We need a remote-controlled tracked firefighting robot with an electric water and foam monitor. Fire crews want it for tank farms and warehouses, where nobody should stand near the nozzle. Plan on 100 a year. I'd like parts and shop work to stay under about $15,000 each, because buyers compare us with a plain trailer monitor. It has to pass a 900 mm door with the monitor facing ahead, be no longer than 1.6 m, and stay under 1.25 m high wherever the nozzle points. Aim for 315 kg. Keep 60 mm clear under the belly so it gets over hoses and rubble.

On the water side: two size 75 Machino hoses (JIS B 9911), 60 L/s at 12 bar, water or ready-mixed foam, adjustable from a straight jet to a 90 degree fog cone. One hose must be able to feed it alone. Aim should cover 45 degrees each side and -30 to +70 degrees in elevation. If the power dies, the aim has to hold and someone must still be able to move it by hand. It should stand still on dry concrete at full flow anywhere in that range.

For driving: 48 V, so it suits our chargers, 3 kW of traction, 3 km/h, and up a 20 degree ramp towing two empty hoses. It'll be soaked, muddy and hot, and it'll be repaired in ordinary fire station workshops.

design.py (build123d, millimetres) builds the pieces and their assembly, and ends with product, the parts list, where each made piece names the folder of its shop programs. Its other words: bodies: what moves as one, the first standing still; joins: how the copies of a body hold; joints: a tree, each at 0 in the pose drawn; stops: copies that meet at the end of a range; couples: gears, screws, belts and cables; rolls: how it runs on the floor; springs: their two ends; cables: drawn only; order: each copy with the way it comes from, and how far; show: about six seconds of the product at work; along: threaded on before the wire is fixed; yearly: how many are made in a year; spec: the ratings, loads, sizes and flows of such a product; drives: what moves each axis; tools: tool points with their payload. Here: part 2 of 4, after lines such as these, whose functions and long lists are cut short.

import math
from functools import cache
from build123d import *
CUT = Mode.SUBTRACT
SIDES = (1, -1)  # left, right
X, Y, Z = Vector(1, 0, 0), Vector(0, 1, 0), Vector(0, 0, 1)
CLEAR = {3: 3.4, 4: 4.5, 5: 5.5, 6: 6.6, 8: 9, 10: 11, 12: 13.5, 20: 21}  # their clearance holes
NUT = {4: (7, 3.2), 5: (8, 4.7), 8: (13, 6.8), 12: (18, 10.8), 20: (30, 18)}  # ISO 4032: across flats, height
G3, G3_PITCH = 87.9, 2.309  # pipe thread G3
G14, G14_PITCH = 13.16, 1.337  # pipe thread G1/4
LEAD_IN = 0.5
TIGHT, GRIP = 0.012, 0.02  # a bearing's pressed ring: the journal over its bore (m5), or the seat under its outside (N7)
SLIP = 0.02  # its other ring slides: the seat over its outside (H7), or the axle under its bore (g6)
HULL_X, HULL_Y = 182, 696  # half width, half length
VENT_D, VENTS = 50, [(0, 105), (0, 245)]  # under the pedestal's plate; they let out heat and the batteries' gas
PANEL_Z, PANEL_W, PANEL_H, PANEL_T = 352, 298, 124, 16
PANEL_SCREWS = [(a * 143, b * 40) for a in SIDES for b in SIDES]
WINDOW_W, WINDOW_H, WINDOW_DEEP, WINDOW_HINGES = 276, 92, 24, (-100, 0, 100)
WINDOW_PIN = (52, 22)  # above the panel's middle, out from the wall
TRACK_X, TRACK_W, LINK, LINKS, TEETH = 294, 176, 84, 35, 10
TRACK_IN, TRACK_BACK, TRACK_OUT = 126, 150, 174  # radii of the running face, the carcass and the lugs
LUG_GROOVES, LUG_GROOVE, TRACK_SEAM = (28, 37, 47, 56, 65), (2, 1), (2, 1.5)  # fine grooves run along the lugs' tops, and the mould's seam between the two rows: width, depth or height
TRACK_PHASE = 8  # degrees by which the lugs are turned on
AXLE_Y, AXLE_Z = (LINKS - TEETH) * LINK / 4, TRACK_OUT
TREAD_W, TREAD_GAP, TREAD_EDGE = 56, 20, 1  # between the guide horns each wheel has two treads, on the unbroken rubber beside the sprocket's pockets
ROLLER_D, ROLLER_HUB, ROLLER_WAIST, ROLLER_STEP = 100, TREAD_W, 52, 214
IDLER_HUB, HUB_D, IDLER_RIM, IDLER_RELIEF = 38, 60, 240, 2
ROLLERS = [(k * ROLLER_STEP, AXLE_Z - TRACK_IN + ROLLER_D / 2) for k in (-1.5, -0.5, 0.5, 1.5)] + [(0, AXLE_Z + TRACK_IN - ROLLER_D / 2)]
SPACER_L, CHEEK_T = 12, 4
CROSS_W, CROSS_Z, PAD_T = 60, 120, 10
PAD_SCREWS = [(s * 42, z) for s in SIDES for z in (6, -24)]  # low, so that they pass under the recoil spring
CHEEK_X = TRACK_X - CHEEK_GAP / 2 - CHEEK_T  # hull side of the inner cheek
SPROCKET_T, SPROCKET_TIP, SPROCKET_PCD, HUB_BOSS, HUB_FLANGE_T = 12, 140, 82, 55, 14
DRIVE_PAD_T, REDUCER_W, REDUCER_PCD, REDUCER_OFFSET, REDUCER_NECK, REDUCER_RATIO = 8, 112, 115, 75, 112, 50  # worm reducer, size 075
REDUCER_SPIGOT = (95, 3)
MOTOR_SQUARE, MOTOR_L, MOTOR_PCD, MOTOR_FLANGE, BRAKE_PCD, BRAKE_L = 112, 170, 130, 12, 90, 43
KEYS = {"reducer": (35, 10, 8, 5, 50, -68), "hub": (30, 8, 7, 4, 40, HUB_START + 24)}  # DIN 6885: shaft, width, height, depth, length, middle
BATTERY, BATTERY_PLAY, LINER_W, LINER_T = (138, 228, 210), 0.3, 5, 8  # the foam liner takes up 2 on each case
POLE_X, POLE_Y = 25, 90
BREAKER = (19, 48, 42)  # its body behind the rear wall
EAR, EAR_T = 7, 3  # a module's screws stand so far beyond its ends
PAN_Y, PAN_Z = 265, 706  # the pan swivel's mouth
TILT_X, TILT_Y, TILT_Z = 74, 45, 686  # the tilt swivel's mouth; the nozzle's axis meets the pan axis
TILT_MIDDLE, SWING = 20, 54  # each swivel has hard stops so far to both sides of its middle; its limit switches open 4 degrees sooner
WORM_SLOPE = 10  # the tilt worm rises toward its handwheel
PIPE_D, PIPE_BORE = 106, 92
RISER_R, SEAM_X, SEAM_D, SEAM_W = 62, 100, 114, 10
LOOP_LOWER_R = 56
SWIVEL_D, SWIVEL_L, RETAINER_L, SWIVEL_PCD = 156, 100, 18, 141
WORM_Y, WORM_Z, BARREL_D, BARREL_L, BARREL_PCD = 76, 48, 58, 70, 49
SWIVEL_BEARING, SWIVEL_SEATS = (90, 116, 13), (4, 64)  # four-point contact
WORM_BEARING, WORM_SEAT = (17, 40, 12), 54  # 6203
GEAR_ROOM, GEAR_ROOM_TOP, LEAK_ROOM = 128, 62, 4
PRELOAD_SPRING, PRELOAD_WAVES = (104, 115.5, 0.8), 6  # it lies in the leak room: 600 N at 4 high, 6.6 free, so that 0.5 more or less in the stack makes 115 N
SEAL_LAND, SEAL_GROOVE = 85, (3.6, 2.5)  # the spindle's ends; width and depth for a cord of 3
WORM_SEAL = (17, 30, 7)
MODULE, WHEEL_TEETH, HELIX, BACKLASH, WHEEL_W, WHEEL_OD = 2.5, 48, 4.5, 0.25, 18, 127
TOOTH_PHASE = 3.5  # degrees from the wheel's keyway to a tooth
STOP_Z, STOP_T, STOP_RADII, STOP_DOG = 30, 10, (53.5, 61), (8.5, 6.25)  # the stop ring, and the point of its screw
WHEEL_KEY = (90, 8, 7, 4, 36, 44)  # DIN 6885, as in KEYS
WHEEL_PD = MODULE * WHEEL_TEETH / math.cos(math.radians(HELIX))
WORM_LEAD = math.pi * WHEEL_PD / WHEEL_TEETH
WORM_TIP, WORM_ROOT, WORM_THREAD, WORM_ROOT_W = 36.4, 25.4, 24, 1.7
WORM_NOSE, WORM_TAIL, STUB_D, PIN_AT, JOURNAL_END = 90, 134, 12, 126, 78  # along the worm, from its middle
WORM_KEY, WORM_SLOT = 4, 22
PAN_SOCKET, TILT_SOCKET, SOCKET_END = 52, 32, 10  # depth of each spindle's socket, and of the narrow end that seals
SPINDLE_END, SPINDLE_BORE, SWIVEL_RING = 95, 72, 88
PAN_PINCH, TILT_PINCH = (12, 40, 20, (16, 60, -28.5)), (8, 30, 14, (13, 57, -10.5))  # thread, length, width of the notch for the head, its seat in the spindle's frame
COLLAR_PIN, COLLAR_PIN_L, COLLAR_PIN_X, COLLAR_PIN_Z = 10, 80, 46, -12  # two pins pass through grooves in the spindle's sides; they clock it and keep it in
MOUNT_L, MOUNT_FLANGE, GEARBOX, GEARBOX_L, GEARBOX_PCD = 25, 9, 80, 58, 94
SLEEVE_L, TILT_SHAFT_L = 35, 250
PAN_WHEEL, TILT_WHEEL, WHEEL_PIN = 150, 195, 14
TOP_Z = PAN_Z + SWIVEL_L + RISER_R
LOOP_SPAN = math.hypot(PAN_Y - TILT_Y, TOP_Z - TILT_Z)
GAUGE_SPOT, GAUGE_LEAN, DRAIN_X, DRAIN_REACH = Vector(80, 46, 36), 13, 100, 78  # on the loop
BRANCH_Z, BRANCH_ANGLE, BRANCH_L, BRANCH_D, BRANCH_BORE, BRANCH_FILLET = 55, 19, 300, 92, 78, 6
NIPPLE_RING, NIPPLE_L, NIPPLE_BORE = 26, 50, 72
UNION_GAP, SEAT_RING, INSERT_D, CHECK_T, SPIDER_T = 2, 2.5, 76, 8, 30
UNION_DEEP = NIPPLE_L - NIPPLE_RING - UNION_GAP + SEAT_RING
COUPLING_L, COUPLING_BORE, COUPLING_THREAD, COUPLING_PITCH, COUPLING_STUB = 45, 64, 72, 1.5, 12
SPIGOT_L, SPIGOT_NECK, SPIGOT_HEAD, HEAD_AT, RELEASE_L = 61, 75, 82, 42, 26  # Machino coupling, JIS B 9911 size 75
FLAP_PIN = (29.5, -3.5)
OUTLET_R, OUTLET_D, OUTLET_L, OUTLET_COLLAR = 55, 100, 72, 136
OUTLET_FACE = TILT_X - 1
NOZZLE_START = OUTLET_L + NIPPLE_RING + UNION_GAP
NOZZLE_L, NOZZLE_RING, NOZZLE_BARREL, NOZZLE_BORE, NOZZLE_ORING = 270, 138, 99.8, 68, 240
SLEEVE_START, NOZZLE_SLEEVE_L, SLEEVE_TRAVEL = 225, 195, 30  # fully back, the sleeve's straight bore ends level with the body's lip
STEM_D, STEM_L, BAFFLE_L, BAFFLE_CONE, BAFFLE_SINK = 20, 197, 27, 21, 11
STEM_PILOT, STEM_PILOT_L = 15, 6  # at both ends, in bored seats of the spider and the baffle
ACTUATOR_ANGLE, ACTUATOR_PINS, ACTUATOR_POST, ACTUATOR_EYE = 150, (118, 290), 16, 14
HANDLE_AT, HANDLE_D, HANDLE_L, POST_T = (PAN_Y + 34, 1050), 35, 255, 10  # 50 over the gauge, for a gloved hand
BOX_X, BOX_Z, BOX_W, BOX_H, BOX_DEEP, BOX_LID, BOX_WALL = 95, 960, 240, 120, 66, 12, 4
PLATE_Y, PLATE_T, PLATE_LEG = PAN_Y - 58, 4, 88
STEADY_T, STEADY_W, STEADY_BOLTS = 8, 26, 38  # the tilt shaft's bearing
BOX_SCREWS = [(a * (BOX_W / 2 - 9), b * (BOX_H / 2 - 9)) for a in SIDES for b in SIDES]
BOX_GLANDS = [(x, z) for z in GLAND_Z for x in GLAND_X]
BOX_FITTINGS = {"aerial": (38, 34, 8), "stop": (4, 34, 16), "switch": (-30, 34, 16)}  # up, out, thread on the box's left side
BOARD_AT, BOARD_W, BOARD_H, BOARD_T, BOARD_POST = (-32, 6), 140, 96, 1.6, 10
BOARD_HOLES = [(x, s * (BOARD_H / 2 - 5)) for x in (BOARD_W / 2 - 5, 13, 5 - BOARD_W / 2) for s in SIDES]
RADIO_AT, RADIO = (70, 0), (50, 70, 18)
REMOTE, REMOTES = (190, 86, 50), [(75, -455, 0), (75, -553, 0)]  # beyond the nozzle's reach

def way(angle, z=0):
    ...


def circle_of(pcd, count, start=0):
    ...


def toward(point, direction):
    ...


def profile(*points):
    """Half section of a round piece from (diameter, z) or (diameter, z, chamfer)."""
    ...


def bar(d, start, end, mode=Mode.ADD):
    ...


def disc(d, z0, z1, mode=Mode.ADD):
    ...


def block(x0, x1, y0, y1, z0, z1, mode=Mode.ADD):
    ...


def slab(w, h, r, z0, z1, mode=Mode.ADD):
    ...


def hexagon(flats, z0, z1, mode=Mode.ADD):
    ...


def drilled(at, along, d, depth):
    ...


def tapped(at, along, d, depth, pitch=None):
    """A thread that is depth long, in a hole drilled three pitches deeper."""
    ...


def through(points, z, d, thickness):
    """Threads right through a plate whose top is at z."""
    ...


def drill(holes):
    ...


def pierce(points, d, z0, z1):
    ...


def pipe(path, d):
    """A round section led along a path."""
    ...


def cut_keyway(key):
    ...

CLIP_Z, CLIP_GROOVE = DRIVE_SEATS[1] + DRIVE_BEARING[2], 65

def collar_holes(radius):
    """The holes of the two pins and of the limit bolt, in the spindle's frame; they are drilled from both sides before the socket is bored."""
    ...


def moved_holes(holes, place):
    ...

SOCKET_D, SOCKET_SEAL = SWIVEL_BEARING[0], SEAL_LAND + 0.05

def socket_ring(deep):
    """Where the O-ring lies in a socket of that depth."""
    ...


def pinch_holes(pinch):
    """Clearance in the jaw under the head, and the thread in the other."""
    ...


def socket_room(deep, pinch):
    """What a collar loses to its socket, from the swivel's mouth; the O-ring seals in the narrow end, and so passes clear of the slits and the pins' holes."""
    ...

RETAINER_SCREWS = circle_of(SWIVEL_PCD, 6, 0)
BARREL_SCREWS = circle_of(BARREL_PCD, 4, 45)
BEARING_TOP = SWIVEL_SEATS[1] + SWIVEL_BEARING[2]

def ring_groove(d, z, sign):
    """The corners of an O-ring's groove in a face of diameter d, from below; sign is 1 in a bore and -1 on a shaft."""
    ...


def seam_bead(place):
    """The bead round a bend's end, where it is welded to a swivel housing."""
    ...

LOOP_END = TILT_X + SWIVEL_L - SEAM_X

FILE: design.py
LOOP_UPPER_R = LOOP_END + LOOP_LOWER_R
GAUGE_SEAT = Plane(origin=GAUGE_SPOT, x_dir=-X, z_dir=Y.rotate(Axis.X, GAUGE_LEAN))
LOOP_HOLES = [{**tapped(GAUGE_SPOT, -GAUGE_SEAT.z_dir, G14, 14, G14_PITCH), "depth": 46},
              {**tapped((DRAIN_X, -LOOP_SPAN - DRAIN_REACH, 0), Y, G14, 14, G14_PITCH), "depth": 50}]


def loop_path(past=0.0):
    """From the seam out to the left, down and back into the tilt swivel."""
    with BuildLine() as path:
        if past:
            Line((-past, 0), (0, 0))
        RadiusArc((0, 0), (LOOP_UPPER_R, -LOOP_UPPER_R), LOOP_UPPER_R)
        Line((LOOP_UPPER_R, -LOOP_UPPER_R), (LOOP_UPPER_R, LOOP_LOWER_R - LOOP_SPAN))
        RadiusArc((LOOP_UPPER_R, LOOP_LOWER_R - LOOP_SPAN), (LOOP_END, -LOOP_SPAN), LOOP_LOWER_R)
        if past:
            Line((LOOP_END, -LOOP_SPAN), (LOOP_END - past, -LOOP_SPAN))
    return path.wire()


def loop_outside():
    with BuildPart() as body:
        add(pipe(loop_path(), PIPE_D))
        seam_bead(toward((LOOP_END, -LOOP_SPAN, 0), X))
        with BuildPart(mode=Mode.PRIVATE) as boss:  # its web runs down to the parting
            with BuildSketch(GAUGE_SEAT):
                Circle(17)
                Polygon((-17, 0), (-18.5, -40), (18.5, -40), (17, 0), align=None)
            extrude(amount=-52)
            split(bisect_by=Plane.XY)
        add(boss.part)
        with Locations(toward((DRAIN_X, 10 - LOOP_SPAN, 0), -Y)):
            Cone(27, 19, DRAIN_REACH + 10, align=(Align.CENTER, Align.CENTER, Align.MIN))
    return body.part


def make_loop():
    with BuildPart() as loop:
        add(loop_outside())
        add(pipe(loop_path(1), PIPE_BORE), mode=CUT)
        drill(LOOP_HOLES)
    return loop.part


OUTLET_MOUTH = Plane(origin=(OUTLET_FACE + 1, 0, 0), x_dir=Z, z_dir=X).location * Rot(0, 0, TILT_MIDDLE + WORM_SLOPE - 180)  # the spindle's frame
OUTLET_HOLES = moved_holes(collar_holes(OUTLET_COLLAR / 2), OUTLET_MOUTH)


def outlet_path(past=0.0):
    with BuildLine(Plane.XZ) as path:
        Line((OUTLET_FACE + past, 0), (OUTLET_R, 0))
        RadiusArc((OUTLET_R, 0), (0, OUTLET_R), OUTLET_R)
        Line((0, OUTLET_R), (0, OUTLET_L + past))
    return path.wire()


def outlet_outside(stock=0.0):
    with BuildPart() as body:
        add(pipe(outlet_path(), OUTLET_D))
        revolve(profile((0, stock - 1), (OUTLET_COLLAR, stock - 1), (OUTLET_COLLAR, -22), (OUTLET_D + 12, -36), (OUTLET_D - 24, -44), (0, -44)).moved(OUTLET_MOUTH), Axis.X)
    return body.part


def outlet_room(past):
    """The waterway; it runs straight as far as the socket goes."""
    start = OUTLET_FACE - TILT_SOCKET
    with BuildPart() as room:
        add(pipe(outlet_path(past), BRANCH_BORE))
        block(start, OUTLET_FACE + past, -OUTLET_D / 2, OUTLET_D / 2, -OUTLET_D / 2, OUTLET_D / 2, CUT)
        bar(BRANCH_BORE, X * start, X * (OUTLET_FACE + past))
    return room.part


def make_outlet_elbow():
    with BuildPart() as elbow:
        add(outlet_outside())
        add(outlet_room(1), mode=CUT)
        add(socket_room(TILT_SOCKET, TILT_PINCH).moved(OUTLET_MOUTH), mode=CUT)
        drill(OUTLET_HOLES)
        for hole in moved_holes(pinch_holes(TILT_PINCH), OUTLET_MOUTH):
            drill([hole])
    return elbow.part


def make_nipple():  # male G3 for a hose coupling or the nozzle
    neck = NIPPLE_RING + 5
    with BuildPart() as nipple:
        revolve(profile((NIPPLE_BORE, -6), (BRANCH_BORE - 1, -6, LEAD_IN), (BRANCH_BORE - 1, 0), (BRANCH_D + 4, 0, 2), (BRANCH_D + 4, NIPPLE_RING, 1), (G3 - 4, NIPPLE_RING), (G3 - 4, neck), (G3, neck),
                        (G3, NIPPLE_L, 2), (NIPPLE_BORE, NIPPLE_L, LEAD_IN)), Axis.Z)
    return nipple.part


def union_bore(insert):
    """Female G3 with its relief, the gasket's seat and the room for an insert, from the inside out to z = 0."""
    return [(INSERT_D + 0.2, UNION_DEEP + insert), (INSERT_D + 0.2, UNION_DEEP), (G3 + 0.6, UNION_DEEP), (G3 + 0.6, UNION_DEEP - 5), (G3, UNION_DEEP - 5), (G3, 0, LEAD_IN)]


def make_hose_coupling():
    with BuildPart() as coupling:
        revolve(profile((106, 0, 2), (106, 34, 2), (98, 34), (98, COUPLING_L, 1), (COUPLING_THREAD, COUPLING_L), (COUPLING_THREAD, UNION_DEEP + CHECK_T), *union_bore(CHECK_T)), Axis.Z)
    return coupling.part


def make_coupling_spigot():  # the hose's latches drop in behind its head
    d, relief = COUPLING_THREAD, COUPLING_THREAD - 2.5
    with BuildPart() as spigot:
        revolve(profile((COUPLING_BORE, -COUPLING_STUB, LEAD_IN), (d, -COUPLING_STUB, 1), (d, -2 * COUPLING_PITCH), (relief, -2 * COUPLING_PITCH), (relief, 0), (SPIGOT_NECK, 0), (SPIGOT_NECK, HEAD_AT),
                        (SPIGOT_HEAD, HEAD_AT, LEAD_IN), (SPIGOT_HEAD, SPIGOT_L, 3), (COUPLING_BORE, SPIGOT_L, 1)), Axis.Z)
    return spigot.part


def make_release_ring():  # pushed up to the head, it lifts the latches clear of it
    bore, d = SPIGOT_NECK + 0.1, SPIGOT_HEAD + 0.4
    with BuildPart() as ring:
        revolve(profile((bore, 0, LEAD_IN), (110, 0, 1), (110, 4, 1), (d, 4, 2), (d, RELEASE_L, LEAD_IN), (bore, RELEASE_L, LEAD_IN)), Axis.Z)
    return ring.part


# ---- Monitor: the swivels' drives
def spindle_blank(deep):
    d, b = SWIVEL_BEARING[0] + TIGHT, SWIVEL_BEARING[2]
    plug, land = SOCKET_D - 0.06, SEAL_LAND - 0.05  # anodising adds 0.04
    nose, step = SEAL_LAND - 0.3, SOCKET_END - deep  # the nose only carries its O-ring, and never bears on the sealing bore
    a, c = SWIVEL_SEATS[0] + b, STOP_Z - STOP_T / 2
    with BuildPart() as blank:
        revolve(profile((SPINDLE_BORE, -1 - deep, 1), (nose, -1 - deep, 1), *ring_groove(nose, socket_ring(deep), -1), (nose, step), (plug, step, LEAD_IN), (plug, 2), (d, 3), (d, a), (d + 7, a), (d + 7, c),
                        (d, c), (d, BEARING_TOP + 1, LEAD_IN), (land, BEARING_TOP + 1), (land, SPINDLE_END, 1.5), (SPINDLE_BORE, SPINDLE_END, 1)), Axis.Z)
    return blank.part


def make_spindle(deep=PAN_SOCKET):  # hard anodised against the water and the turning O-ring
    with BuildPart() as spindle:
        add(spindle_blank(deep))
        cut_keyway(WHEEL_KEY)
        for s in SIDES:
            bar(COLLAR_PIN, (s * COLLAR_PIN_X, -COLLAR_PIN_L / 2, COLLAR_PIN_Z), (s * COLLAR_PIN_X, COLLAR_PIN_L / 2, COLLAR_PIN_Z), CUT)
    return spindle.part


def make_tilt_spindle():  # the outlet's bend leaves room for a shorter plug only
    return make_spindle(TILT_SOCKET)


WHEEL_KEYWAY = WHEEL_KEY[0] / 2 + 3.3  # DIN 6885


def make_stop_ring():  # the stop screw's point runs in the gap of its rim; both sides are faced, since it sets the wheel on the worm's centre
    floor, rim = STOP_RADII
    with BuildPart() as ring:
        with BuildSketch():
            Circle(rim)
            Polygon((0, 0), *[tuple(way(-90 + s * SWING) * 2 * rim)[:2] for s in (-1, 0, 1)], align=None, mode=CUT)
            with PolarLocations(rim, 2, -90 - SWING, 2 * SWING, endpoint=True):
                Rectangle(rim, STOP_DOG[0] + 0.05, mode=CUT)
            Circle(floor)
            Circle(SWIVEL_BEARING[0] / 2 + 0.15, mode=CUT)
            Rectangle(WHEEL_KEYWAY, WHEEL_KEY[1] + 0.1, align=(Align.MIN, Align.CENTER), mode=CUT)
        extrude(amount=STOP_T)
    return ring.part


def tooth_gap(backlash):
    """The involute gap between two teeth, centred on +x."""
    pitch_r, angle = WHEEL_PD / 2, math.atan(math.tan(math.radians(20)) / math.cos(math.radians(HELIX)))
    base, involute = pitch_r * math.cos(angle), lambda a: math.tan(a) - a
    half = lambda r: (WORM_LEAD / 2 + backlash) / WHEEL_PD - involute(angle) + involute(math.acos(base / r))
    radii = [pitch_r + MODULE * k for k in (-1.25, -0.7, 0, 0.6, 1.2)]
    flanks = [[Vector(r * math.cos(half(r)), s * r * math.sin(half(r))) for r in radii] for s in SIDES]
    return Face(Wire([*(Edge.make_spline(f) for f in flanks), Edge.make_line(flanks[0][0], flanks[1][0]), Edge.make_line(flanks[0][-1], flanks[1][-1])]))


def make_worm_wheel():  # bought; its throat wraps the worm, so the teeth bear along a line
    bore, h, worm_r = SWIVEL_BEARING[0] + 0.05, WHEEL_W / 2, WORM_Y - WHEEL_PD / 2
    low, high, throat = STOP_Z + STOP_T / 2 - WORM_Z, SWIVEL_SEATS[1] - WORM_Z, worm_r - MODULE
    twist, crown = math.degrees(math.tan(math.radians(HELIX)) / (WHEEL_PD / 2)), 0.4
    sections = [tooth_gap(BACKLASH + crown * (z / h) ** 2).moved(Rot(0, 0, twist * z) * Pos(worm_r - math.sqrt(worm_r ** 2 - z ** 2), 0, z)) for z in (-h - 0.5, -h / 2, 0, h / 2, h + 0.5)]
    with BuildPart() as wheel:
        revolve(profile((bore, low, LEAD_IN), (104, low), (104, -h), (WHEEL_OD, -h), (WHEEL_OD, h), (104, h), (104, high - 1), (bore + 6, high - 1), (bore + 6, high), (bore, high, LEAD_IN)), Axis.Z)
        Torus(WORM_Y, throat, mode=CUT)
        with PolarLocations(0, WHEEL_TEETH, TOOTH_PHASE + 180 / WHEEL_TEETH):
            add(Solid.make_loft([section.outer_wire() for section in sections]), mode=CUT)
        block(0, WHEEL_KEYWAY, -WHEEL_KEY[1] / 2, WHEEL_KEY[1] / 2, low, high, CUT)
    return wheel.part


RETAINER_HOLES = [drilled((x, y, 0), Z, CLEAR[6], RETAINER_L + 2) for x, y in RETAINER_SCREWS]
RETAINER_SINK = (11, 7)


def retainer_blank():
    d, lip = SWIVEL_BEARING[1] + SLIP, SWIVEL_SEATS[0]
    with BuildPart() as blank:
        revolve(profile((d - 11, 0, LEAD_IN), (SWIVEL_D - 1, 0, 1), (SWIVEL_D - 1, RETAINER_L, LEAD_IN), (GEAR_ROOM - 0.05, RETAINER_L), (GEAR_ROOM - 0.05, RETAINER_L + 4, LEAD_IN),
                        (d, RETAINER_L + 4, LEAD_IN), (d, lip), (d - 11, lip)), Axis.Z)
    return blank.part


def make_retainer():
    with BuildPart() as retainer:
        add(retainer_blank())
        drill(RETAINER_HOLES)
        pierce(RETAINER_SCREWS, RETAINER_SINK[0], 0, RETAINER_SINK[1])
    return retainer.part


WORM_SOCKET = drilled((0, 0, WORM_NOSE), -Z, 10.03, 25)
WORM_HOLES = [drilled((0, STUB_D / 2, -PIN_AT), -Y, 4, STUB_D + 2)]
WORM_SLOT_FLOOR = Plane(origin=(0, WORM_KEY, WORM_NOSE), x_dir=Z, z_dir=Y)  # for the gearmotor's key


def worm_blank():
    d = WORM_BEARING[0] + TIGHT
    with BuildPart() as blank:
        revolve(profile((0, -WORM_TAIL), (STUB_D - 0.04, -WORM_TAIL, LEAD_IN), (STUB_D - 0.04, -JOURNAL_END), (d, -JOURNAL_END, LEAD_IN), (d, -WORM_SEAT), (d + 5, -WORM_SEAT), (d + 5, -WORM_THREAD, 1.5), (WORM_TIP, -WORM_THREAD, 4),
                        (WORM_TIP, WORM_THREAD, 4), (d + 5, WORM_THREAD, 1.5), (d + 5, WORM_SEAT), (d, WORM_SEAT), (d, WORM_NOSE, LEAD_IN), (0, WORM_NOSE)), Axis.Z)
    return blank.part


def make_worm():  # single start, right hand
    flare = (WORM_TIP / 2 + 1 - WORM_ROOT / 2) * math.tan(math.radians(20))
    section = profile((WORM_ROOT, -WORM_ROOT_W / 2), (WORM_TIP + 2, -WORM_ROOT_W / 2 - flare), (WORM_TIP + 2, WORM_ROOT_W / 2 + flare), (WORM_ROOT, WORM_ROOT_W / 2))
    turn = Solid.sweep(section, Wire([Edge.make_helix(WORM_LEAD, WORM_LEAD, WORM_TIP / 2)]), is_frenet=True)
    with BuildPart() as worm:
        add(worm_blank())
        for k in range(-4, 4):
            add(turn.moved(Pos(0, 0, k * WORM_LEAD) * Rot(0, 0, -90)), mode=CUT)
        drill([WORM_SOCKET, *WORM_HOLES])
        with BuildSketch(WORM_SLOT_FLOOR):
            SlotOverall(2 * WORM_SLOT, WORM_KEY + 0.03)
        extrude(amount=WORM_BEARING[0] / 2, mode=CUT)
    return worm.part


CAP_T, PILOT_L = 8, BARREL_L - WORM_SEAT - WORM_BEARING[2]
CAP_HOLES = [drilled((x, y, CAP_T), -Z, CLEAR[4], CAP_T + 2) for x, y in BARREL_SCREWS]


def worm_cap_blank():
    (d, od, _), (_, seal, wide) = WORM_BEARING, WORM_SEAL
    with BuildPart() as blank:
        revolve(profile((od - 6, -PILOT_L), (od - 0.05, -PILOT_L, LEAD_IN), (od - 0.05, 0), (BARREL_D, 0), (BARREL_D, CAP_T, LEAD_IN), (d + 0.5, CAP_T, LEAD_IN), (d + 0.5, wide - 1), (seal, wide - 1), (seal, -1, LEAD_IN), (od - 6, -1)), Axis.Z)
    return blank.part


def make_worm_cap():
    with BuildPart() as cap:
        add(worm_cap_blank())
        drill(CAP_HOLES)
    return cap.part


GEARBOX_SCREWS = circle_of(GEARBOX_PCD, 4, 45)
MOUNT_BORE, MOUNT_SQUARE, MOUNT_CORNER, MOUNT_SINK = 34.05, GEARBOX + 2, 8, (8, 5)
MOUNT_HOLES = [drilled((x, y, MOUNT_L), -Z, CLEAR[4], MOUNT_L + 2) for x, y in BARREL_SCREWS] + through(GEARBOX_SCREWS, MOUNT_L, 5, MOUNT_FLANGE)


def motor_mount_blank():
    od, neck = WORM_BEARING[1], MOUNT_L - MOUNT_FLANGE
    with BuildPart() as blank:
        revolve(profile((MOUNT_BORE, -PILOT_L), (od - 0.05, -PILOT_L, LEAD_IN), (od - 0.05, 0), (BARREL_D, 0), (BARREL_D, neck), (114, neck), (114, MOUNT_L), (MOUNT_BORE, MOUNT_L, LEAD_IN)), Axis.Z)
    return blank.part


def make_motor_mount():
    with BuildPart() as mount:
        add(motor_mount_blank())
        slab(MOUNT_SQUARE, MOUNT_SQUARE, MOUNT_CORNER, -PILOT_L, MOUNT_L, Mode.INTERSECT)
        drill(MOUNT_HOLES)
        pierce(BARREL_SCREWS, MOUNT_SINK[0], MOUNT_L - MOUNT_SINK[1], MOUNT_L)
    return mount.part


SLEEVE_PINS = (8, SLEEVE_L - 8)
SLEEVE_HOLES = [drilled((0, 10, z), -Y, 4, 22) for z in SLEEVE_PINS]
SHAFT_FROM = WORM_TAIL + 1
SHAFT_PINS = (PIN_AT - 2 * SLEEVE_PINS[0] + SLEEVE_L - SHAFT_FROM, TILT_SHAFT_L - WHEEL_PIN)
TILT_SHAFT_HOLES = [drilled((0, STUB_D / 2, z), -Y, 4, STUB_D + 2) for z in SHAFT_PINS]


def shaft_sleeve_blank():
    with BuildPart() as blank:
        revolve(profile((STUB_D + 0.1, 0), (20, 0, 1), (20, SLEEVE_L, 1), (STUB_D + 0.1, SLEEVE_L)), Axis.Z)
    return blank.part


def make_shaft_sleeve():
    with BuildPart() as sleeve:
        add(shaft_sleeve_blank())
        drill(SLEEVE_HOLES)
    return sleeve.part


def make_tilt_shaft():
    with BuildPart() as shaft:
        disc(STUB_D, 0, TILT_SHAFT_L)
        drill(TILT_SHAFT_HOLES)
    return shaft.part


# ---- Monitor: nozzle, handle and box bracket
def actuator_holes(z, count):
    return [tapped(way(a) * NOZZLE_RING / 2 + Z * z, -way(a), 6, 12) for a in range(ACTUATOR_ANGLE, ACTUATOR_ANGLE + 360, 360 // count)]


# Wherever the body comes tight on its gasket, one of its six holes lies within 30 degrees of the actuator's place; the sleeve is turned to suit
NOZZLE_HOLES, NOZZLE_SLEEVE_HOLES = actuator_holes(ACTUATOR_PINS[0] - NOZZLE_START, 6), actuator_holes(ACTUATOR_PINS[1] - SLEEVE_START, 1)


def nozzle_body_blank():
    d, z, (w, deep) = NOZZLE_BARREL, NOZZLE_ORING, SEAL_GROOVE
    with BuildPart() as blank:
        revolve(profile((NOZZLE_RING, 0, 2), (NOZZLE_RING, 35, 2), (124, 35), (124, 72, 3), (d - 14, 78), (d - 14, 130), (d, 137), (d, z - w / 2), (d - 2 * deep, z - w / 2), (d - 2 * deep, z + w / 2), (d, z + w / 2), (d, NOZZLE_L, LEAD_IN),
                        (NOZZLE_BORE + 28, NOZZLE_L), (NOZZLE_BORE, NOZZLE_L - 14), (NOZZLE_BORE, UNION_DEEP + SPIDER_T), *union_bore(SPIDER_T)), Axis.Z)
    return blank.part


def make_nozzle_body():
    with BuildPart() as body:
        add(nozzle_body_blank())
        drill(NOZZLE_HOLES)
    return body.part


def nozzle_sleeve_blank():
    bore, end, pin = NOZZLE_BARREL + 0.2, NOZZLE_SLEEVE_L, ACTUATOR_PINS[1] - SLEEVE_START
    with BuildPart() as blank:
        revolve(profile((bore + 14, 0, 1), (126, 0, 2), (126, pin - 18), (NOZZLE_RING, pin - 12), (NOZZLE_RING, pin + 12), (120, pin + 21), (120, end - 62), (156, end - 44), (156, end, 4),
                        (bore + 40, end), (bore, end - 20), (bore, 40), (bore + 14, 33)), Axis.Z)  # the flare gives the 90 degree fog cone
    return blank.part


def make_nozzle_sleeve():
    with BuildPart() as sleeve:
        add(nozzle_sleeve_blank())
        drill(NOZZLE_SLEEVE_HOLES)
    return sleeve.part


STEM_SEAT = STEM_PILOT_L + 1  # so that the stem bears on its shoulders


def spider_blank():
    with BuildPart() as blank:
        revolve(profile((CLEAR[10], 0), (INSERT_D, 0, LEAD_IN), (INSERT_D, SPIDER_T, LEAD_IN), (STEM_PILOT, SPIDER_T, LEAD_IN), (STEM_PILOT, SPIDER_T - STEM_SEAT), (CLEAR[10], SPIDER_T - STEM_SEAT)), Axis.Z)
    return blank.part


def spider_ways():
    with BuildSketch() as ways:
        Circle(NOZZLE_BORE / 2)
        Circle(10, mode=CUT)
        Rectangle(INSERT_D, 4, mode=CUT)
        Rectangle(4, INSERT_D, mode=CUT)
        fillet(vertices(), 4.5)
    return ways.sketch


def make_spider():  # its four vanes straighten the stream and hold the baffle against 5.5 kN
    with BuildPart() as spider:
        add(spider_blank())
        extrude(spider_ways(), amount=SPIDER_T, mode=CUT)
    return spider.part


STEM_HOLES = [tapped((0, 0, -STEM_PILOT_L), Z, 10, 24), tapped((0, 0, STEM_L + STEM_PILOT_L), -Z, 10, 24)]


def stem_blank():
    pilot, low, top = STEM_PILOT - 0.03, -STEM_PILOT_L, STEM_L + STEM_PILOT_L
    with BuildPart() as blank:
        revolve(profile((0, low), (pilot, low, LEAD_IN), (pilot, 0), (STEM_D, 0), (STEM_D, STEM_L), (pilot, STEM_L), (pilot, top, LEAD_IN), (0, top)), Axis.Z)
    return blank.part


def make_stem():  # each pilot is turned with its shoulder, which keeps the baffle within 0.3 of the middle
    with BuildPart() as stem:
        add(stem_blank())
        drill(STEM_HOLES)
    return stem.part


def make_baffle():  # the ring gap narrows to 4.6 at its rim: 1300 mm2, for 60 L/s at 1.2 MPa
    with BuildPart() as baffle:
        revolve(profile((STEM_PILOT, 0, LEAD_IN), (STEM_D, 0), (88, BAFFLE_CONE), (88, BAFFLE_L, 1), (18, BAFFLE_L), (18, BAFFLE_L - BAFFLE_SINK), (CLEAR[10], BAFFLE_L - BAFFLE_SINK),
                        (CLEAR[10], STEM_SEAT), (STEM_PILOT, STEM_SEAT)), Axis.Z)
    return baffle.part


def make_handle():
    h, d = HANDLE_L / 2, HANDLE_D
    grooves = [p for k in (*range(-5, 0), *range(1, 6)) for z in [k * 22] for p in ((d, z - 2.5), (d - 3, z - 2.5), (d - 3, z + 2.5), (d, z + 2.5))]
    with BuildPart() as handle:
        revolve(profile((0, -h), (d, -h, 2), *grooves, (d, h, 2), (0, h)), Axis.Z)
    return handle.part


def make_handle_post():
    y, z = HANDLE_AT
    with BuildPart() as post:
        with BuildSketch():
            Polygon((PLATE_Y, TOP_Z + 30), (PAN_Y + 42, TOP_Z + 30), (y + 26, z), (y - 26, z), (PLATE_Y, z - 30), align=None)
            with Locations(HANDLE_AT):
                Circle(26)
                Circle(HANDLE_D / 2 + 0.15, mode=CUT)
            with Locations((PAN_Y, TOP_Z)):
                Circle(SEAM_D / 2 + 0.1, mode=CUT)
        extrude(amount=POST_T)
    return post.part


def shaft_height(y):
    slope = math.radians(WORM_SLOPE)
    return TILT_Z + WORM_Y / math.cos(slope) + (y - TILT_Y) * math.tan(slope)


STEADY_AT = (TILT_X + WORM_Z - BOX_X, shaft_height(PLATE_Y - PLATE_T - STEADY_T / 2) - BOX_Z)  # on the box plate
STEADY_SCREWS = [(s * STEADY_BOLTS / 2, 0) for s in SIDES]
STEADY_WAY = Z.rotate(Axis.X, WORM_SLOPE)
STEADY_HOLES = [drilled(Z * STEADY_T / 2 + STEADY_WAY * STEADY_T, -STEADY_WAY, STUB_D + 0.2, 2 * STEADY_T), *[drilled((x, y, STEADY_T), -Z, CLEAR[5], STEADY_T + 2) for x, y in STEADY_SCREWS]]


def make_box_plate():
    (x, y), leg = STEADY_AT, PLATE_LEG - BOX_X
    with BuildPart() as plate:
        with BuildSketch():
            RectangleRounded(BOX_W, BOX_H, 6)
            with Locations((leg, y / 2)):
                SlotCenterToCenter(-y, STEADY_W + 2, rotation=90)
            SlotCenterPoint(((leg + x + STEADY_BOLTS / 2) / 2, y), (leg, y), STEADY_W + 2)
            with Locations((x, y)):  # the bearing finds the shaft within 2 each way before it is bolted tight
                Circle(STUB_D / 2 + 4, mode=CUT)
                with Locations(*STEADY_SCREWS):
                    Circle(4.5, mode=CUT)
            with Locations(*BOX_SCREWS):
                Circle(CLEAR[5] / 2, mode=CUT)
        extrude(amount=PLATE_T)
    return plate.part


def shaft_bearing_blank():
    with BuildPart() as blank:
        with BuildSketch():
            SlotOverall(STEADY_BOLTS + 16, STEADY_W)
        extrude(amount=STEADY_T)
    return blank.part


def make_shaft_bearing():
    with BuildPart() as bearing:
        add(shaft_bearing_blank())
        drill(STEADY_HOLES)
    return bearing.part

def make_monitor_board():
    with BuildPart() as board:
        with BuildSketch():
            Rectangle(BOARD_W, BOARD_H)
            with Locations(*BOARD_HOLES):
                Circle(1.6, mode=CUT)
        extrude(amount=BOARD_T)
    return board.part


# ---- Bought: fasteners, bearings and seals
@cache
def make_cap_screw(d, length):  # ISO 4762
    head, key = {3: (5.5, 2.5), 4: (7, 3), 5: (8.5, 4), 6: (10, 5), 8: (13, 6), 10: (16, 8), 12: (18, 10)}[d]
    with BuildPart() as screw:
        revolve(profile((0, -length), (d, -length, min(0.6, d * 0.12)), (d, 0), (head, 0), (head, d, d / 10), (0, d)), Axis.Z)
        hexagon(key, d * 0.45, d, CUT)
    return screw.part


@cache
def make_button_screw(length):  # ISO 7380 M8
    with BuildPart() as screw:
        revolve(profile((0, -length), (8, -length, 0.6), (8, 0), (14, 0), (14, 0.7), (12.7, 1.8), (9.8, 3.3), (5.8, 4.4), (0, 4.4)), Axis.Z)
        hexagon(5, 1.8, 4.4, CUT)
    return screw.part


@cache
def make_hex_bolt(d, length):  # ISO 4017
    flats, head = {5: (8, 3.5), 6: (10, 4)}[d]
    with BuildPart() as bolt:
        revolve(profile((0, -length), (d, -length, 0.6), (d, 0), (0, 0)), Axis.Z)
        hexagon(flats, 0, head)
    return bolt.part


def make_stop_screw():  # ISO 4028 M12 x 25, dog point
    dog, length = STOP_DOG
    with BuildPart() as screw:
        revolve(profile((0, -25), (dog, -25), (dog, length - 25), (12, length - 25, 0.6), (12, 0), (0, 0)), Axis.Z)
        hexagon(6, -4.8, 0, CUT)
    return screw.part


@cache
def make_rod(d, length):
    with BuildPart() as rod:
        revolve(profile((0, -length), (d, -length, 0.6), (d, 0, 0.6), (0, 0)), Axis.Z)
    return rod.part


@cache
def make_nut(d, flats, height):
    with BuildPart() as nut:
        hexagon(flats, 0, height)
        revolve(profile((d, 0), (flats * 1.2, 0, flats * 0.09), (flats * 1.2, height, flats * 0.09), (d, height)) if height > flats * 0.2 else profile((d, 0), (flats * 1.2, 0), (flats * 1.2, height), (d, height)), Axis.Z, mode=Mode.INTERSECT)
    return nut.part


@cache
def make_lock_nut(d):  # ISO 7040, nylon insert
    flats, height = NUT[d]
    with BuildPart() as nut:
        add(make_nut(d, flats, height))
        revolve(profile((d, height), (0.94 * flats, height), (0.8 * flats, height + 0.3 * d), (d, height + 0.3 * d)), Axis.Z)
    return nut.part


@cache
def make_ring(bore, outside, thickness):  # washers, spacers, gaskets, the lip seal and spring pins
    with BuildPart() as ring:
        disc(outside, 0, thickness)
        disc(bore, 0, thickness, CUT)
    return ring.part


def ball_track(d, outside, width, play):
    gap, w = round(d + 0.32 * (outside - d), 1) + play, width / 3
    return [(gap, 0), (gap, w + play / 2), (gap - 2, w + play / 2), (gap - 2, 2 * w - play / 2), (gap, 2 * w - play / 2), (gap, width)]


def make_inner_ring(d, outside, width):
    with BuildPart() as ring:
        revolve(profile((d, 0), *ball_track(d, outside, width, 0), (d, width)), Axis.Z)
    return ring.part


def make_outer_ring(d, outside, width):
    with BuildPart() as ring:
        revolve(profile((outside, 0), *ball_track(d, outside, width, 0.1), (outside, width)), Axis.Z)
    return ring.part


def make_preload_spring():  # single turn with a gap; its crests press on both sides
    bore, outside, t = PRELOAD_SPRING
    rise = (LEAK_ROOM + 0.4 - t) / 2
    rim = lambda d: Edge.make_spline([way(a) * d / 2 + Z * rise * math.cos(math.radians(PRELOAD_WAVES * a)) for a in range(5, 360, 5)])
    with BuildPart() as spring:
        add(Solid.extrude(Face.make_surface_from_curves(rim(bore), rim(outside)), Z * t).moved(Pos(0, 0, (LEAK_ROOM - t) / 2)))
    return spring.part


@cache
def make_o_ring(bore, cord):
    with BuildPart() as ring:
        Torus((bore + cord) / 2, cord / 2)
    return ring.part


def make_circlip():  # DIN 472 62 x 2
    with BuildPart() as clip:
        disc(CLIP_GROOVE, 0, 2)
        disc(54, 0, 2, CUT)
        block(0, 40, -6, 6, 0, 2, CUT)
    return clip.part


def make_key(width, height, length):  # DIN 6885 A
    with BuildPart() as key:
        with BuildSketch():
            SlotOverall(length, width)
        extrude(amount=height)
        chamfer(key.faces().sort_by(Axis.Z)[0].edges() + key.faces().sort_by(Axis.Z)[-1].edges(), 0.5 if width > 8 else 0.3)
    return key.part


def make_gland():  # M16 x 1.5
    with BuildPart() as gland:
        revolve(profile((10, -8), (16, -8), (16, 0), (15.2, 0), (15.2, 5.5), (21.2, 5.5), (21.2, 19), (15.2, 25), (10, 25)), Axis.Z)
        hexagon(19, 0, 3.5)
        disc(10, -8, 25, CUT)
    return gland.part


def make_grease_nipple():  # DIN 71412 A, M10 x 1
    with BuildPart() as nipple:
        revolve(profile((0, -5.5), (10, -5.5, 0.6), (10, 0), (6, 0), (6, 3), (4.9, 4.4), (4.9, 5.8), (6.5, 6.8), (6.5, 7.9), (3.2, 10.5), (0, 10.5)), Axis.Z)
        with BuildSketch():
            RegularPolygon(5.5, 6, major_radius=False, rotation=30)
        extrude(amount=3)
        disc(2, 10, 10.5, CUT)
        with Locations((0, 0, 9.6)):
            Sphere(0.9)  # the ball that closes it
        disc(2.5, -5.5, 3, CUT)
    return nipple.part


def make_plug(d, length, collar, flats):  # DIN 910
    with BuildPart() as plug:
        disc(d, -length, 0)
        disc(collar, 0, 3)
        hexagon(flats, 3, 9)
    return plug.part


def make_drain_valve():  # G1/4; pressure shuts it, and it opens when the hoses go slack
    with BuildPart() as valve:
        revolve(profile((0, -9), (G14, -9), (G14, 0), (17, 0), (17, 26, 2), (0, 26)), Axis.Z)
        hexagon(19, 0, 10)
        disc(8, 20, 26, CUT)
    return valve.part


def make_vent():
    with BuildPart() as vent:
        revolve(profile((0, -12), (VENT_D, -12), (VENT_D, 0), (58, 0), (58, 4), (VENT_D, 4), (VENT_D, 26), (66, 26), (66, 30, 2), (0, 30)), Axis.Z)
        disc(42, -12, 26, CUT)
        block(-VENT_D, VENT_D, -13, 13, 12, 26, CUT)
        block(-13, 13, -VENT_D, VENT_D, 12, 26, CUT)
    return vent.part


# ---- Bought: track and drives
def on_track(run):
    """A place on the track, run mm along its pitch line from the rear end over the top; z points outward and y the way of the run."""
    radius = TEETH * LINK / (2 * math.pi)
    quarter, straight = TEETH * LINK / 4, 2 * AXLE_Y
    run = (run + quarter) % (LINKS * LINK)
    flip, run = divmod(run, 2 * quarter + straight)
    angle = math.degrees(min(run, 2 * quarter) / radius)
    return Rot(180 * flip, 0, 0) * Pos(0, AXLE_Y - max(run - 2 * quarter, 0), 0) * Rot(angle + 180, 0, 0) * Rot(0, 0, 180)


def make_track():
    first = TRACK_PHASE * TEETH * LINK / 360
    ell = lambda s, z, grow, edge: Wire.make_polygon([(s * x, y, z) for x, y in ((21 - grow, -22 - grow), (edge, -22 - grow), (edge, grow), (42 + grow, grow), (42 + grow, 24 + grow), (21 - grow, 24 + grow))])
    lugs = [Solid.make_loft([ell(s, TRACK_BACK - 5, 7, TRACK_W / 2 - 1), ell(s, TRACK_OUT + 0.5, 0, 72)], ruled=True) for s in SIDES]
    rib = Solid.make_box(40, 30, 10, Plane(origin=(-20, -15, TRACK_BACK - 5)))  # over each steel link
    horns = [Solid.make_loft([Wire.make_polygon([(s * (TREAD_W / 2 + x), y * half, z) for x, y in ((a, -1), (b, -1), (b, 1), (a, 1))]) for z, a, b, half in ((TRACK_IN + 2, 1, 18, 18), (TRACK_IN - 16, 4, 10, 9))], ruled=True) for s in SIDES]
    pocket = Solid.make_box(SPROCKET_T + 4, 50, 24, Plane(origin=(-SPROCKET_T / 2 - 2, -25, SPROCKET_TIP + 2 - 24)))  # takes a sprocket tooth
    with BuildPart() as track:
        with BuildSketch(Plane.YZ):
            SlotCenterToCenter(2 * AXLE_Y, 2 * TRACK_BACK)
            SlotCenterToCenter(2 * AXLE_Y, 2 * TRACK_IN, mode=CUT)
        extrude(amount=TRACK_W / 2, both=True)
        with BuildSketch(Plane.YZ):
            SlotCenterToCenter(2 * AXLE_Y, 2 * (TRACK_BACK + TRACK_SEAM[1]))
            SlotCenterToCenter(2 * AXLE_Y, 2 * (TRACK_BACK - 1), mode=CUT)
        extrude(amount=TRACK_SEAM[0] / 2, both=True)
        add([pocket.moved(on_track(first + k * LINK)) for k in range(LINKS)], mode=CUT)
        add([part.moved(on_track(first + (k + 0.5) * LINK)) for k in range(LINKS) for part in (*lugs, rib, *horns)])
        with BuildSketch(Plane.YZ):
            SlotCenterToCenter(2 * AXLE_Y, 2 * TRACK_OUT)
        extrude(amount=TRACK_W, both=True, mode=Mode.INTERSECT)
        with BuildSketch(*[Plane.YZ.offset(s * x) for s in SIDES for x in LUG_GROOVES]):
            SlotCenterToCenter(2 * AXLE_Y, 2 * (TRACK_OUT + 1))
            SlotCenterToCenter(2 * AXLE_Y, 2 * (TRACK_OUT - LUG_GROOVE[1]), mode=CUT)
        extrude(amount=LUG_GROOVE[0] / 2, both=True, mode=CUT)
    return track.part


MOTOR_SCREWS, BRAKE_SCREWS = circle_of(MOTOR_PCD, 4, 45), circle_of(BRAKE_PCD, 3, 30)
REDUCER_HOLES = ([tapped((s * REDUCER_W / 2, y, z), -s * X, 8, 16) for s in SIDES for y, z in circle_of(REDUCER_PCD, 6, 30)]
                 + [tapped((x, -REDUCER_NECK, REDUCER_OFFSET + z), Y, 8, 16) for x, z in MOTOR_SCREWS])
MOTOR_HOLES = [tapped((x, y, MOTOR_L), -Z, 5, 12) for x, y in BRAKE_SCREWS]


def make_reducer_case():
    w, worm = REDUCER_W / 2, REDUCER_OFFSET
    with BuildPart() as case:
        with BuildSketch(Plane.YZ):
            with Locations((0, 16.5)):
                RectangleRounded(172, 205, 24)
        extrude(amount=w - 11, both=True)
        bar(140, -X * w, X * w)
        bar(REDUCER_SPIGOT[0], -X * (w + REDUCER_SPIGOT[1]), X * (w + REDUCER_SPIGOT[1]))
        bar(96, (0, -80, worm), (0, -REDUCER_NECK, worm))
        block(-w, w, -REDUCER_NECK, 14 - REDUCER_NECK, worm - w, worm + w)
        bar(118, -X * 18, X * 18, CUT)
        bar(50.1, -X * 2 * w, X * 2 * w, CUT)
        bar(38.1, (0, 70.1, worm), (0, -REDUCER_NECK, worm), CUT)
        bar(52.1, (0, 21.9 - REDUCER_NECK, worm), (0, 36.1 - REDUCER_NECK, worm), CUT)
        bar(80.05, (0, 5 - REDUCER_NECK, worm), (0, -REDUCER_NECK, worm), CUT)
        drill(REDUCER_HOLES)
    return case.part


def make_reducer_wheel():
    d, w, h, depth, *_ = KEYS["reducer"]
    with BuildPart() as wheel:
        disc(50, -60, 60)
        disc(111, -17.9, 17.9)
        disc(d, -60, 60, CUT)
        block(0, d / 2 + h - depth + 0.3, -w / 2, w / 2, -60, 60, CUT)
    return wheel.part


def make_reducer_worm():  # hollow and keyed for the motor's shaft
    with BuildPart() as worm:
        disc(38, -REDUCER_NECK - 70, -6)
        disc(52, -36, -22)  # its locating bearing
        disc(19, -42, -6, CUT)
        block(0, 12, -3, 3, -42, -6, CUT)
    return worm.part


def make_drive_motor():
    with BuildPart() as motor:
        slab(MOTOR_SQUARE, MOTOR_SQUARE, 8, 0, MOTOR_FLANGE)
        disc(80, -4, 0)
        disc(110, MOTOR_FLANGE, MOTOR_L)
        block(-22, 22, 40, 68, MOTOR_L - 62, MOTOR_L - 10)  # terminal box
        disc(60.1, 20, MOTOR_L - 20, CUT)
        disc(19.1, -4, MOTOR_L, CUT)
        pierce(MOTOR_SCREWS, CLEAR[8], 0, MOTOR_FLANGE)
        drill(MOTOR_HOLES)
    return motor.part


def make_drive_rotor():
    with BuildPart() as rotor:
        disc(19, -40, MOTOR_L + 20)
        disc(60, 20.1, MOTOR_L - 20.1)
        block(0, 12, -3, 3, -38, -10)  # its keys
        block(0, 12, -3, 3, MOTOR_L + 2, MOTOR_L + 18)
    return rotor.part


def make_brake():
    with BuildPart() as brake:
        disc(103, 0, BRAKE_L)
        disc(78, 0, 9.1, CUT)
        disc(31, 0, BRAKE_L, CUT)
        pierce(BRAKE_SCREWS, CLEAR[5], 0, BRAKE_L)
    return brake.part


def make_brake_disc():
    with BuildPart() as rotor:
        disc(77, 0.1, 9)
        disc(30, 9, 20)
        disc(19, 0, 20, CUT)
        block(0, 12, -3, 3, 0, 20, CUT)
    return rotor.part


# ---- Bought: electrics
def make_battery():
    w, l, h = BATTERY
    with BuildPart() as battery:
        slab(w, l, 6, 0, h)
        for s in SIDES:
            bar(16, (POLE_X, s * POLE_Y, h), (POLE_X, s * POLE_Y, h + 8))
    return battery.part


def make_module(size, poles=2, fins=0):  # a potted unit with two ears and a row of terminals at each end
    w, l, h = size
    with BuildPart() as unit:
        slab(w, l + 4 * EAR, 4, 0, EAR_T)
        slab(w, l, 4, EAR_T, h)
        for k in range(fins):
            x = (k - (fins - 1) / 2) * 10
            block(x - 3, x + 3, 26 - l / 2, l / 2 - 26, h - 12, h, CUT)
        for s in SIDES:
            for k in range(poles):
                bar(8, pole(size, poles, k, s) - Z * 6, pole(size, poles, k, s))
        pierce([(0, s * (l / 2 + EAR)) for s in SIDES], CLEAR[4], 0, EAR_T)
    return unit.part


def pole(size, poles, k, end):
    return Vector((k - (poles - 1) / 2) * size[0] / (poles + 0.5), end * (size[1] / 2 - 12), size[2] + 6)


def make_panel_fitting(d, deep, *head):
    """A switch, meter, socket or aerial: its threaded body behind z = 0, and its head's outline in front."""
    with BuildPart() as fitting:
        revolve(profile((0, -deep), (d - 3, -deep), (d - 3, -14), (d, -14), (d, 0), *head, (0, head[-1][1])) if deep > 14 else profile((0, -deep), (d, -deep), (d, 0), *head, (0, head[-1][1])), Axis.Z)
    return fitting.part


def make_lead_plug():  # it stands on its socket's flange
    with BuildPart() as plug:
        revolve(profile((22, 0), (30, 0, 1), (30, 20, 1), (25, 20), (25, 52), (19, 58), (19, 76, 2), (0, 76), (0, 14), (22, 14)), Axis.Z)
    return plug.part


def make_main_switch():
    with BuildPart() as switch:
        add(make_panel_fitting(22, 50, (36, 0), (36, 12, 2)))
        slab(52, 52, 5, 0, 5)
        block(-5, 5, -22, 22, 12, 28)
    return switch.part


def make_charge_meter():
    with BuildPart() as meter:
        add(make_panel_fitting(40, 24, (46, 0), (46, 3)))
        slab(66, 48, 4, 0, 7)
        slab(54, 32, 2, 6, 7, CUT)
    return meter.part


def make_breaker():  # put in from behind the wall
    w, h, deep = BREAKER
    with BuildPart() as breaker:
        block(-w / 2, w / 2, -h / 2, h / 2, -deep, 0)
        disc(12, 0, 10)
        disc(7, 10, 16)
    return breaker.part


def make_window_frame():
    up, out = WINDOW_PIN
    with BuildPart() as frame:
        slab(PANEL_W, PANEL_H, 10, 0, PANEL_T)
        fillet(edges().group_by(Axis.Z)[-1], 3)
        slab(WINDOW_W - 14, WINDOW_H - 12, 5, 0, PANEL_T, CUT)
        for x in WINDOW_HINGES:
            for s in SIDES:
                block(x + s * 6.1, x + s * 13, up - 5, up + 5, PANEL_T - 1, out)
                bar(10, (x + s * 6.1, up, out), (x + s * 13, up, out))
            bar(3, (x - 7, up, out), (x + 7, up, out))
        pierce(PANEL_SCREWS, CLEAR[4], 0, PANEL_T)
        pierce(PANEL_SCREWS, 8, PANEL_T - 6, PANEL_T)
    return frame.part


WINDOW_KNOBS, SEAL_EYE = [(s * 103, -WINDOW_H / 2 - 9) for s in SIDES], 42


def make_window_cover():
    up, out = WINDOW_PIN
    top, low = PANEL_T + WINDOW_DEEP, -WINDOW_H / 2
    with BuildPart() as cover:
        slab(WINDOW_W, WINDOW_H, 7, PANEL_T, top)
        fillet(edges().group_by(Axis.Z)[-1], 4)
        slab(WINDOW_W - 5, WINDOW_H - 5, 5, PANEL_T, top - 2.5, CUT)
        block(-120, 120, low - 14, low + 1, PANEL_T, PANEL_T + 4)
        block(-24, 24, low - 26, low - 13, PANEL_T, PANEL_T + 4)  # ribbed finger tab
        for x in range(-18, 19, 6):
            block(x - 1, x + 1, low - 25, low - 8, PANEL_T + 4, PANEL_T + 5)
        bar(14, (SEAL_EYE, low - 17, PANEL_T), (SEAL_EYE, low - 17, PANEL_T + 4))  # eye for a seal wire
        pierce([(SEAL_EYE, low - 19)], 5, PANEL_T, PANEL_T + 4)
        pierce(WINDOW_KNOBS, 5.1, PANEL_T, PANEL_T + 4)
        pierce(WINDOW_KNOBS, 8.1, PANEL_T, PANEL_T + 2)
        for x in WINDOW_HINGES:
            block(x - 6, x + 6, -low - 1, up, out - 3, out + 3)
            bar(9, (x - 6, up, out), (x + 6, up, out))
            bar(3.1, (x - 6, up, out), (x + 6, up, out), CUT)
    return cover.part


def make_window_knob():
    with BuildPart() as knob:
        revolve(profile((0, -3.8), (8, -3.8), (8, -2.05), (5, -2.05), (5, 0), (9, 0), (9, 6), (17, 6, 1), (17, 16, 2), (0, 16)), Axis.Z)
    return knob.part


REMOTE_KEYS = [(-52 + 24 * k, s * 15) for k in range(4) for s in SIDES]
REMOTE_CORNERS = [(a * (REMOTE[0] / 2 - 10), b * (REMOTE[1] / 2 - 10)) for a in SIDES for b in SIDES]
BUMPER_D, BUMPER_T, BUMPER_POST = 22, 11, 8


def make_remote_base():
    l, w, h = REMOTE
    with BuildPart() as base:
        slab(l - 4, w - 4, 9, 0, h / 2)
        for x, y in REMOTE_CORNERS:
            bar(BUMPER_D, (x, y, 0), (x, y, BUMPER_T))  # rubber bumpers on the upper and lower corners
            bar(BUMPER_POST, (x, y, 0), (x, y, h - BUMPER_T))
            bar(BUMPER_D, (x, y, h - BUMPER_T), (x, y, h))
        fillet(edges().group_by(Axis.Z)[-1], 3)
        for x, y in REMOTE_KEYS:
            block(x - 8, x + 8, y - 10, y + 10, h / 2, h - 1)
        bar(14, (-l / 2 + 4, 10, 15), (-l / 2 - 68, 10, 15))  # aerial
        bar(20, (-l / 2 + 4, -14, 14), (-l / 2 - 10, -14, 14))  # key switch
    return base.part


def make_remote_top():
    l, w, h = REMOTE
    with BuildPart() as top:
        slab(l - 4, w - 4, 9, h / 2, h - 3)
        fillet(edges().group_by(Axis.Z)[-1], 4)
        pierce(REMOTE_CORNERS, BUMPER_POST, 0, h)
        pierce(REMOTE_CORNERS, BUMPER_D, h - BUMPER_T, h)
        for x, y in REMOTE_KEYS:
            block(x - 8, x + 8, y - 10, y + 10, 0, h, CUT)
    return top.part


BOARD_SCREWS = [(BOARD_AT[0] + x, BOARD_AT[1] + y) for x, y in BOARD_HOLES]
RADIO_SCREWS = [(RADIO_AT[0], RADIO_AT[1] + s * (RADIO[1] / 2 + EAR)) for s in SIDES]
BOX_HOLES = ([tapped((x, y, 0), Z, 5, 12) for x, y in BOX_SCREWS] + [tapped((x, y, BOX_DEEP), -Z, 4, 12) for x, y in BOX_SCREWS]
             + [{**tapped((x, y, BOARD_POST), -Z, 3, 6), "depth": 7} for x, y in BOARD_SCREWS] + [{**tapped((x, y, BOARD_POST), -Z, 4, 6), "depth": 7} for x, y in RADIO_SCREWS]
             + [{**tapped((x, -BOX_H / 2, z), Y, 16, BOX_WALL + 0.1, 1.5), "depth": BOX_WALL + 0.2} for x, z in BOX_GLANDS]
             + [{**tapped((BOX_W / 2, y, z), -X, d, BOX_WALL + 0.1, 1), "depth": BOX_WALL + 0.2} for y, z, d in BOX_FITTINGS.values()])


def make_control_box():
    with BuildPart() as box:
        slab(BOX_W, BOX_H, 6, 0, BOX_DEEP)
        slab(BOX_W - 2 * BOX_WALL, BOX_H - 2 * BOX_WALL, 3, BOX_WALL, BOX_DEEP, CUT)
        for x, y in BOX_SCREWS:
            bar(14, (x, y, 0), (x, y, BOX_DEEP))
        for x, y in BOARD_SCREWS + RADIO_SCREWS:
            bar(7.5, (x, y, 0), (x, y, BOARD_POST))
        drill(BOX_HOLES)
    return box.part


def make_control_box_lid():
    with BuildPart() as lid:
        slab(BOX_W, BOX_H, 6, 0, BOX_LID)
        fillet(edges().group_by(Axis.Z)[-1], 3)
        slab(BOX_W - 36, BOX_H - 2 * BOX_WALL, 3, 0, BOX_LID - 3, CUT)
        pierce(BOX_SCREWS, CLEAR[4], 0, BOX_LID)
        pierce(BOX_SCREWS, 8, BOX_LID - 5, BOX_LID)
    return lid.part


# ---- Bought: the monitor's units
CAN_START, CAN_END = GEARBOX_L + 7, GEARBOX_L + 102


def make_gearmotor():
    with BuildPart() as motor:
        slab(GEARBOX, GEARBOX, 6, 0, GEARBOX_L - 1)
        slab(GEARBOX - 2, GEARBOX - 2, 5, GEARBOX_L - 1, GEARBOX_L)  # the seam between gearbox and motor flange
        slab(GEARBOX, GEARBOX, 6, GEARBOX_L, CAN_START)
        revolve(profile((0, CAN_START), (76, CAN_START), (76, CAN_END - 20), (78, CAN_END - 20), (78, CAN_END, 4), (12, CAN_END), (12, CAN_END + 8), (15, CAN_END + 8), (15, CAN_END + 18, 3), (0, CAN_END + 18)), Axis.Z)
        hexagon(17, CAN_END, CAN_END + 5)  # its cable gland
        for x, y in circle_of(56, 2, 90):  # the end cap's screws
            bar(7, (x, y, CAN_END), (x, y, CAN_END + 2.5))
        disc(34, -3, 0)
        disc(10.05, -3, 25, CUT)
        disc(24, 6, 14.1, CUT)
        pierce(GEARBOX_SCREWS, CLEAR[5], 0, CAN_START)
    return motor.part


def make_gearmotor_shaft():
    with BuildPart() as shaft:
        disc(10, -28, 24.9)
        disc(23, 6.1, 14)  # its last gear
        with BuildSketch(Plane(origin=(0, 2.5, -16), x_dir=Z, z_dir=Y)):
            SlotOverall(20, WORM_KEY)
        extrude(amount=WORM_KEY)
    return shaft.part


def make_handwheel(d, folded):
    """Two-spoke plastic wheel with a fold-away grip; the shaft enters at z = 0."""
    r, rim = d / 2, 26
    with BuildPart() as wheel:
        with BuildSketch(Plane.XZ):
            with Locations((r - 6.5, rim)):
                RectangleRounded(13, 28, 4)
        revolve(axis=Axis.Z)
        with BuildSketch(Plane.XY.offset(rim - 8)):
            SlotOverall(d - 12, 36, rotation=90)
        extrude(amount=14)
        revolve(profile((0, 0), (30, 0, 1), (38, rim + 8, 2), (0, rim + 8)), Axis.Z)
        with BuildSketch(Plane.XY.offset(rim + 6)):  # an oval boss from the hub to the grip
            with Locations((0, (36 - r) / 2)):
                SlotOverall(r + 8, 30, rotation=90)
        extrude(amount=1.5)
        if folded:
            block(-11, 11, 6 - r, 30 - r, rim, rim + 28)
            bar(27, (0, 22 - r, rim + 22), (0, 38, rim + 22))
        else:
            bar(26, (0, 18 - r, rim + 4), (0, 18 - r, rim + 84))
        bar(20, (0, 13 - r, rim + 4), (0, 13 - r, rim + 16))  # the grip's pivot
        disc(26, rim + 5, rim + 8, CUT)
        disc(20, rim + 5, rim + 6.5)  # the hub's washer and screw
        disc(10, rim + 6.5, rim + 8.4)
        hexagon(5, rim + 6, rim + 8.4, CUT)
        disc(STUB_D + 0.04, 0, 2 * WHEEL_PIN + 1, CUT)
        bar(4, (0, -20, WHEEL_PIN), (0, 20, WHEEL_PIN), CUT)
    return wheel.part


def make_limit_switch():  # M8 x 1 inductive, its face at z = 0
    with BuildPart() as switch:
        revolve(profile((0, 0), (8, 0), (8, 58), (6, 58), (6, 63), (0, 63)), Axis.Z)
    return switch.part


def make_gauge():  # back entry, G1/4
    with BuildPart() as gauge:
        revolve(profile((0, -12), (G14, -12), (G14, 0), (12, 0), (12, 12), (74, 12, 3), (74, 36), (82, 36), (82, 45, 2), (67, 45), (67, 42), (70, 42), (70, 41), (0, 41)), Axis.Z)
        hexagon(17, 0, 12)
    return gauge.part


def make_gauge_dial():
    with BuildPart() as dial:
        disc(70, 41, 42)
        disc(8, 42, 43.5)
        block(-1, 1, -26, 8, 42, 43)  # its hand
        with PolarLocations(30, 11, start_angle=-45, angular_range=297):
            with Locations((0, 0, 42)):
                Box(6, 1, 0.6, mode=CUT)
    return dial.part


def make_check_seat():
    y, z = FLAP_PIN
    with BuildPart() as seat:
        disc(INSERT_D, 0, CHECK_T)
        disc(51, 0, CHECK_T, CUT)
        for s in SIDES:
            block(s * 6.1, s * 10, y - 2.5, y + 3, z - 2.5, 0)
        bar(2.5, (-7, y, z), (7, y, z))
    return seat.part


def make_check_flap():
    y, z = FLAP_PIN
    with BuildPart() as flap:
        disc(56, -3, 0)
        block(-12, 12, y - 2.9, 40, -3, 0, CUT)
        bar(6, (-6, y, z), (6, y, z))
        block(-6, 6, y - 8, y, z - 2, z + 2)
        bar(2.6, (-6, y, z), (6, y, z), CUT)
    return flap.part


ACTUATOR_SPAN = ACTUATOR_PINS[1] - ACTUATOR_PINS[0]


def make_actuator():  # its pins lie along x
    with BuildPart() as case:
        bar(20, -X * ACTUATOR_EYE / 2, X * ACTUATOR_EYE / 2)
        block(-ACTUATOR_EYE / 2, ACTUATOR_EYE / 2, -10, 10, 0, 16)
        with BuildSketch(Plane.XY.offset(14)):
            with Locations((0, -17)):
                SlotOverall(74, 38, rotation=90)
        extrude(amount=34)
        disc(28, 48, 130)
        bar(32, (2, -35, 48), (2, -35, 112))
        disc(20.1, 76 - SLEEVE_TRAVEL, 116, CUT)
        disc(14.1, 116, 130, CUT)
        bar(6.1, -X * 8, X * 8, CUT)
    return case.part


def make_actuator_rod():
    with BuildPart() as rod:
        disc(20, 76, 116)
        disc(14, 116, ACTUATOR_SPAN - 8)
        bar(20, (-ACTUATOR_EYE / 2, 0, ACTUATOR_SPAN), (ACTUATOR_EYE / 2, 0, ACTUATOR_SPAN))
        bar(6.1, (-8, 0, ACTUATOR_SPAN), (8, 0, ACTUATOR_SPAN), CUT)
    return rod.part


# ---- Places
def upright(x, y=0, z=0):
    """A flat piece, drawn in y and z, whose thickness begins at x."""
    return Plane(origin=(x, y, z), x_dir=Y, z_dir=X).location


def flank(s, x, thickness, y=0, z=0):
    """The same on side s, from x outward."""
    return upright(x if s > 0 else -x - thickness, y, z)


def out(s, x, y, z):
    """A round piece on side s, its z pointing away from the hull."""
    return Pos(s * x, y, z) * Rot(0, s * 90, 0)


def aft(x, y, z):
    return Plane(origin=(x, y, z), x_dir=-X, z_dir=Y).location


def fore(x, y, z):
    return Plane(origin=(x, y, z), x_dir=X, z_dir=-Y).location


def up(z):
    return Pos(0, 0, z)


FLIP = Rot(0, 180, 0)
WHEELS = [(out(s, TRACK_X, y, z), ROLLER_HUB) for s in SIDES for y, z in ROLLERS] + [(out(s, TRACK_X, -AXLE_Y, AXLE_Z), IDLER_HUB) for s in SIDES]
WHEEL_ENDS = [(place * end, hub / 2) for place, hub in WHEELS for end in (Pos(), FLIP)]
FRAME_SEATS = [out(s, CHEEK_X + CHEEK_T, e * ROLLER_STEP + y, CROSS_Z + z) for s in SIDES for e in SIDES for y, z in PAD_SCREWS]
WALL_SEATS = [out(s, HULL_X, AXLE_Y, AXLE_Z) for s in SIDES]
SHAFTS = [Pos(0, AXLE_Y, AXLE_Z) * Rot(TRACK_PHASE + 90 * s, 0, 0) * out(s, HULL_X, 0, 0) for s in SIDES]
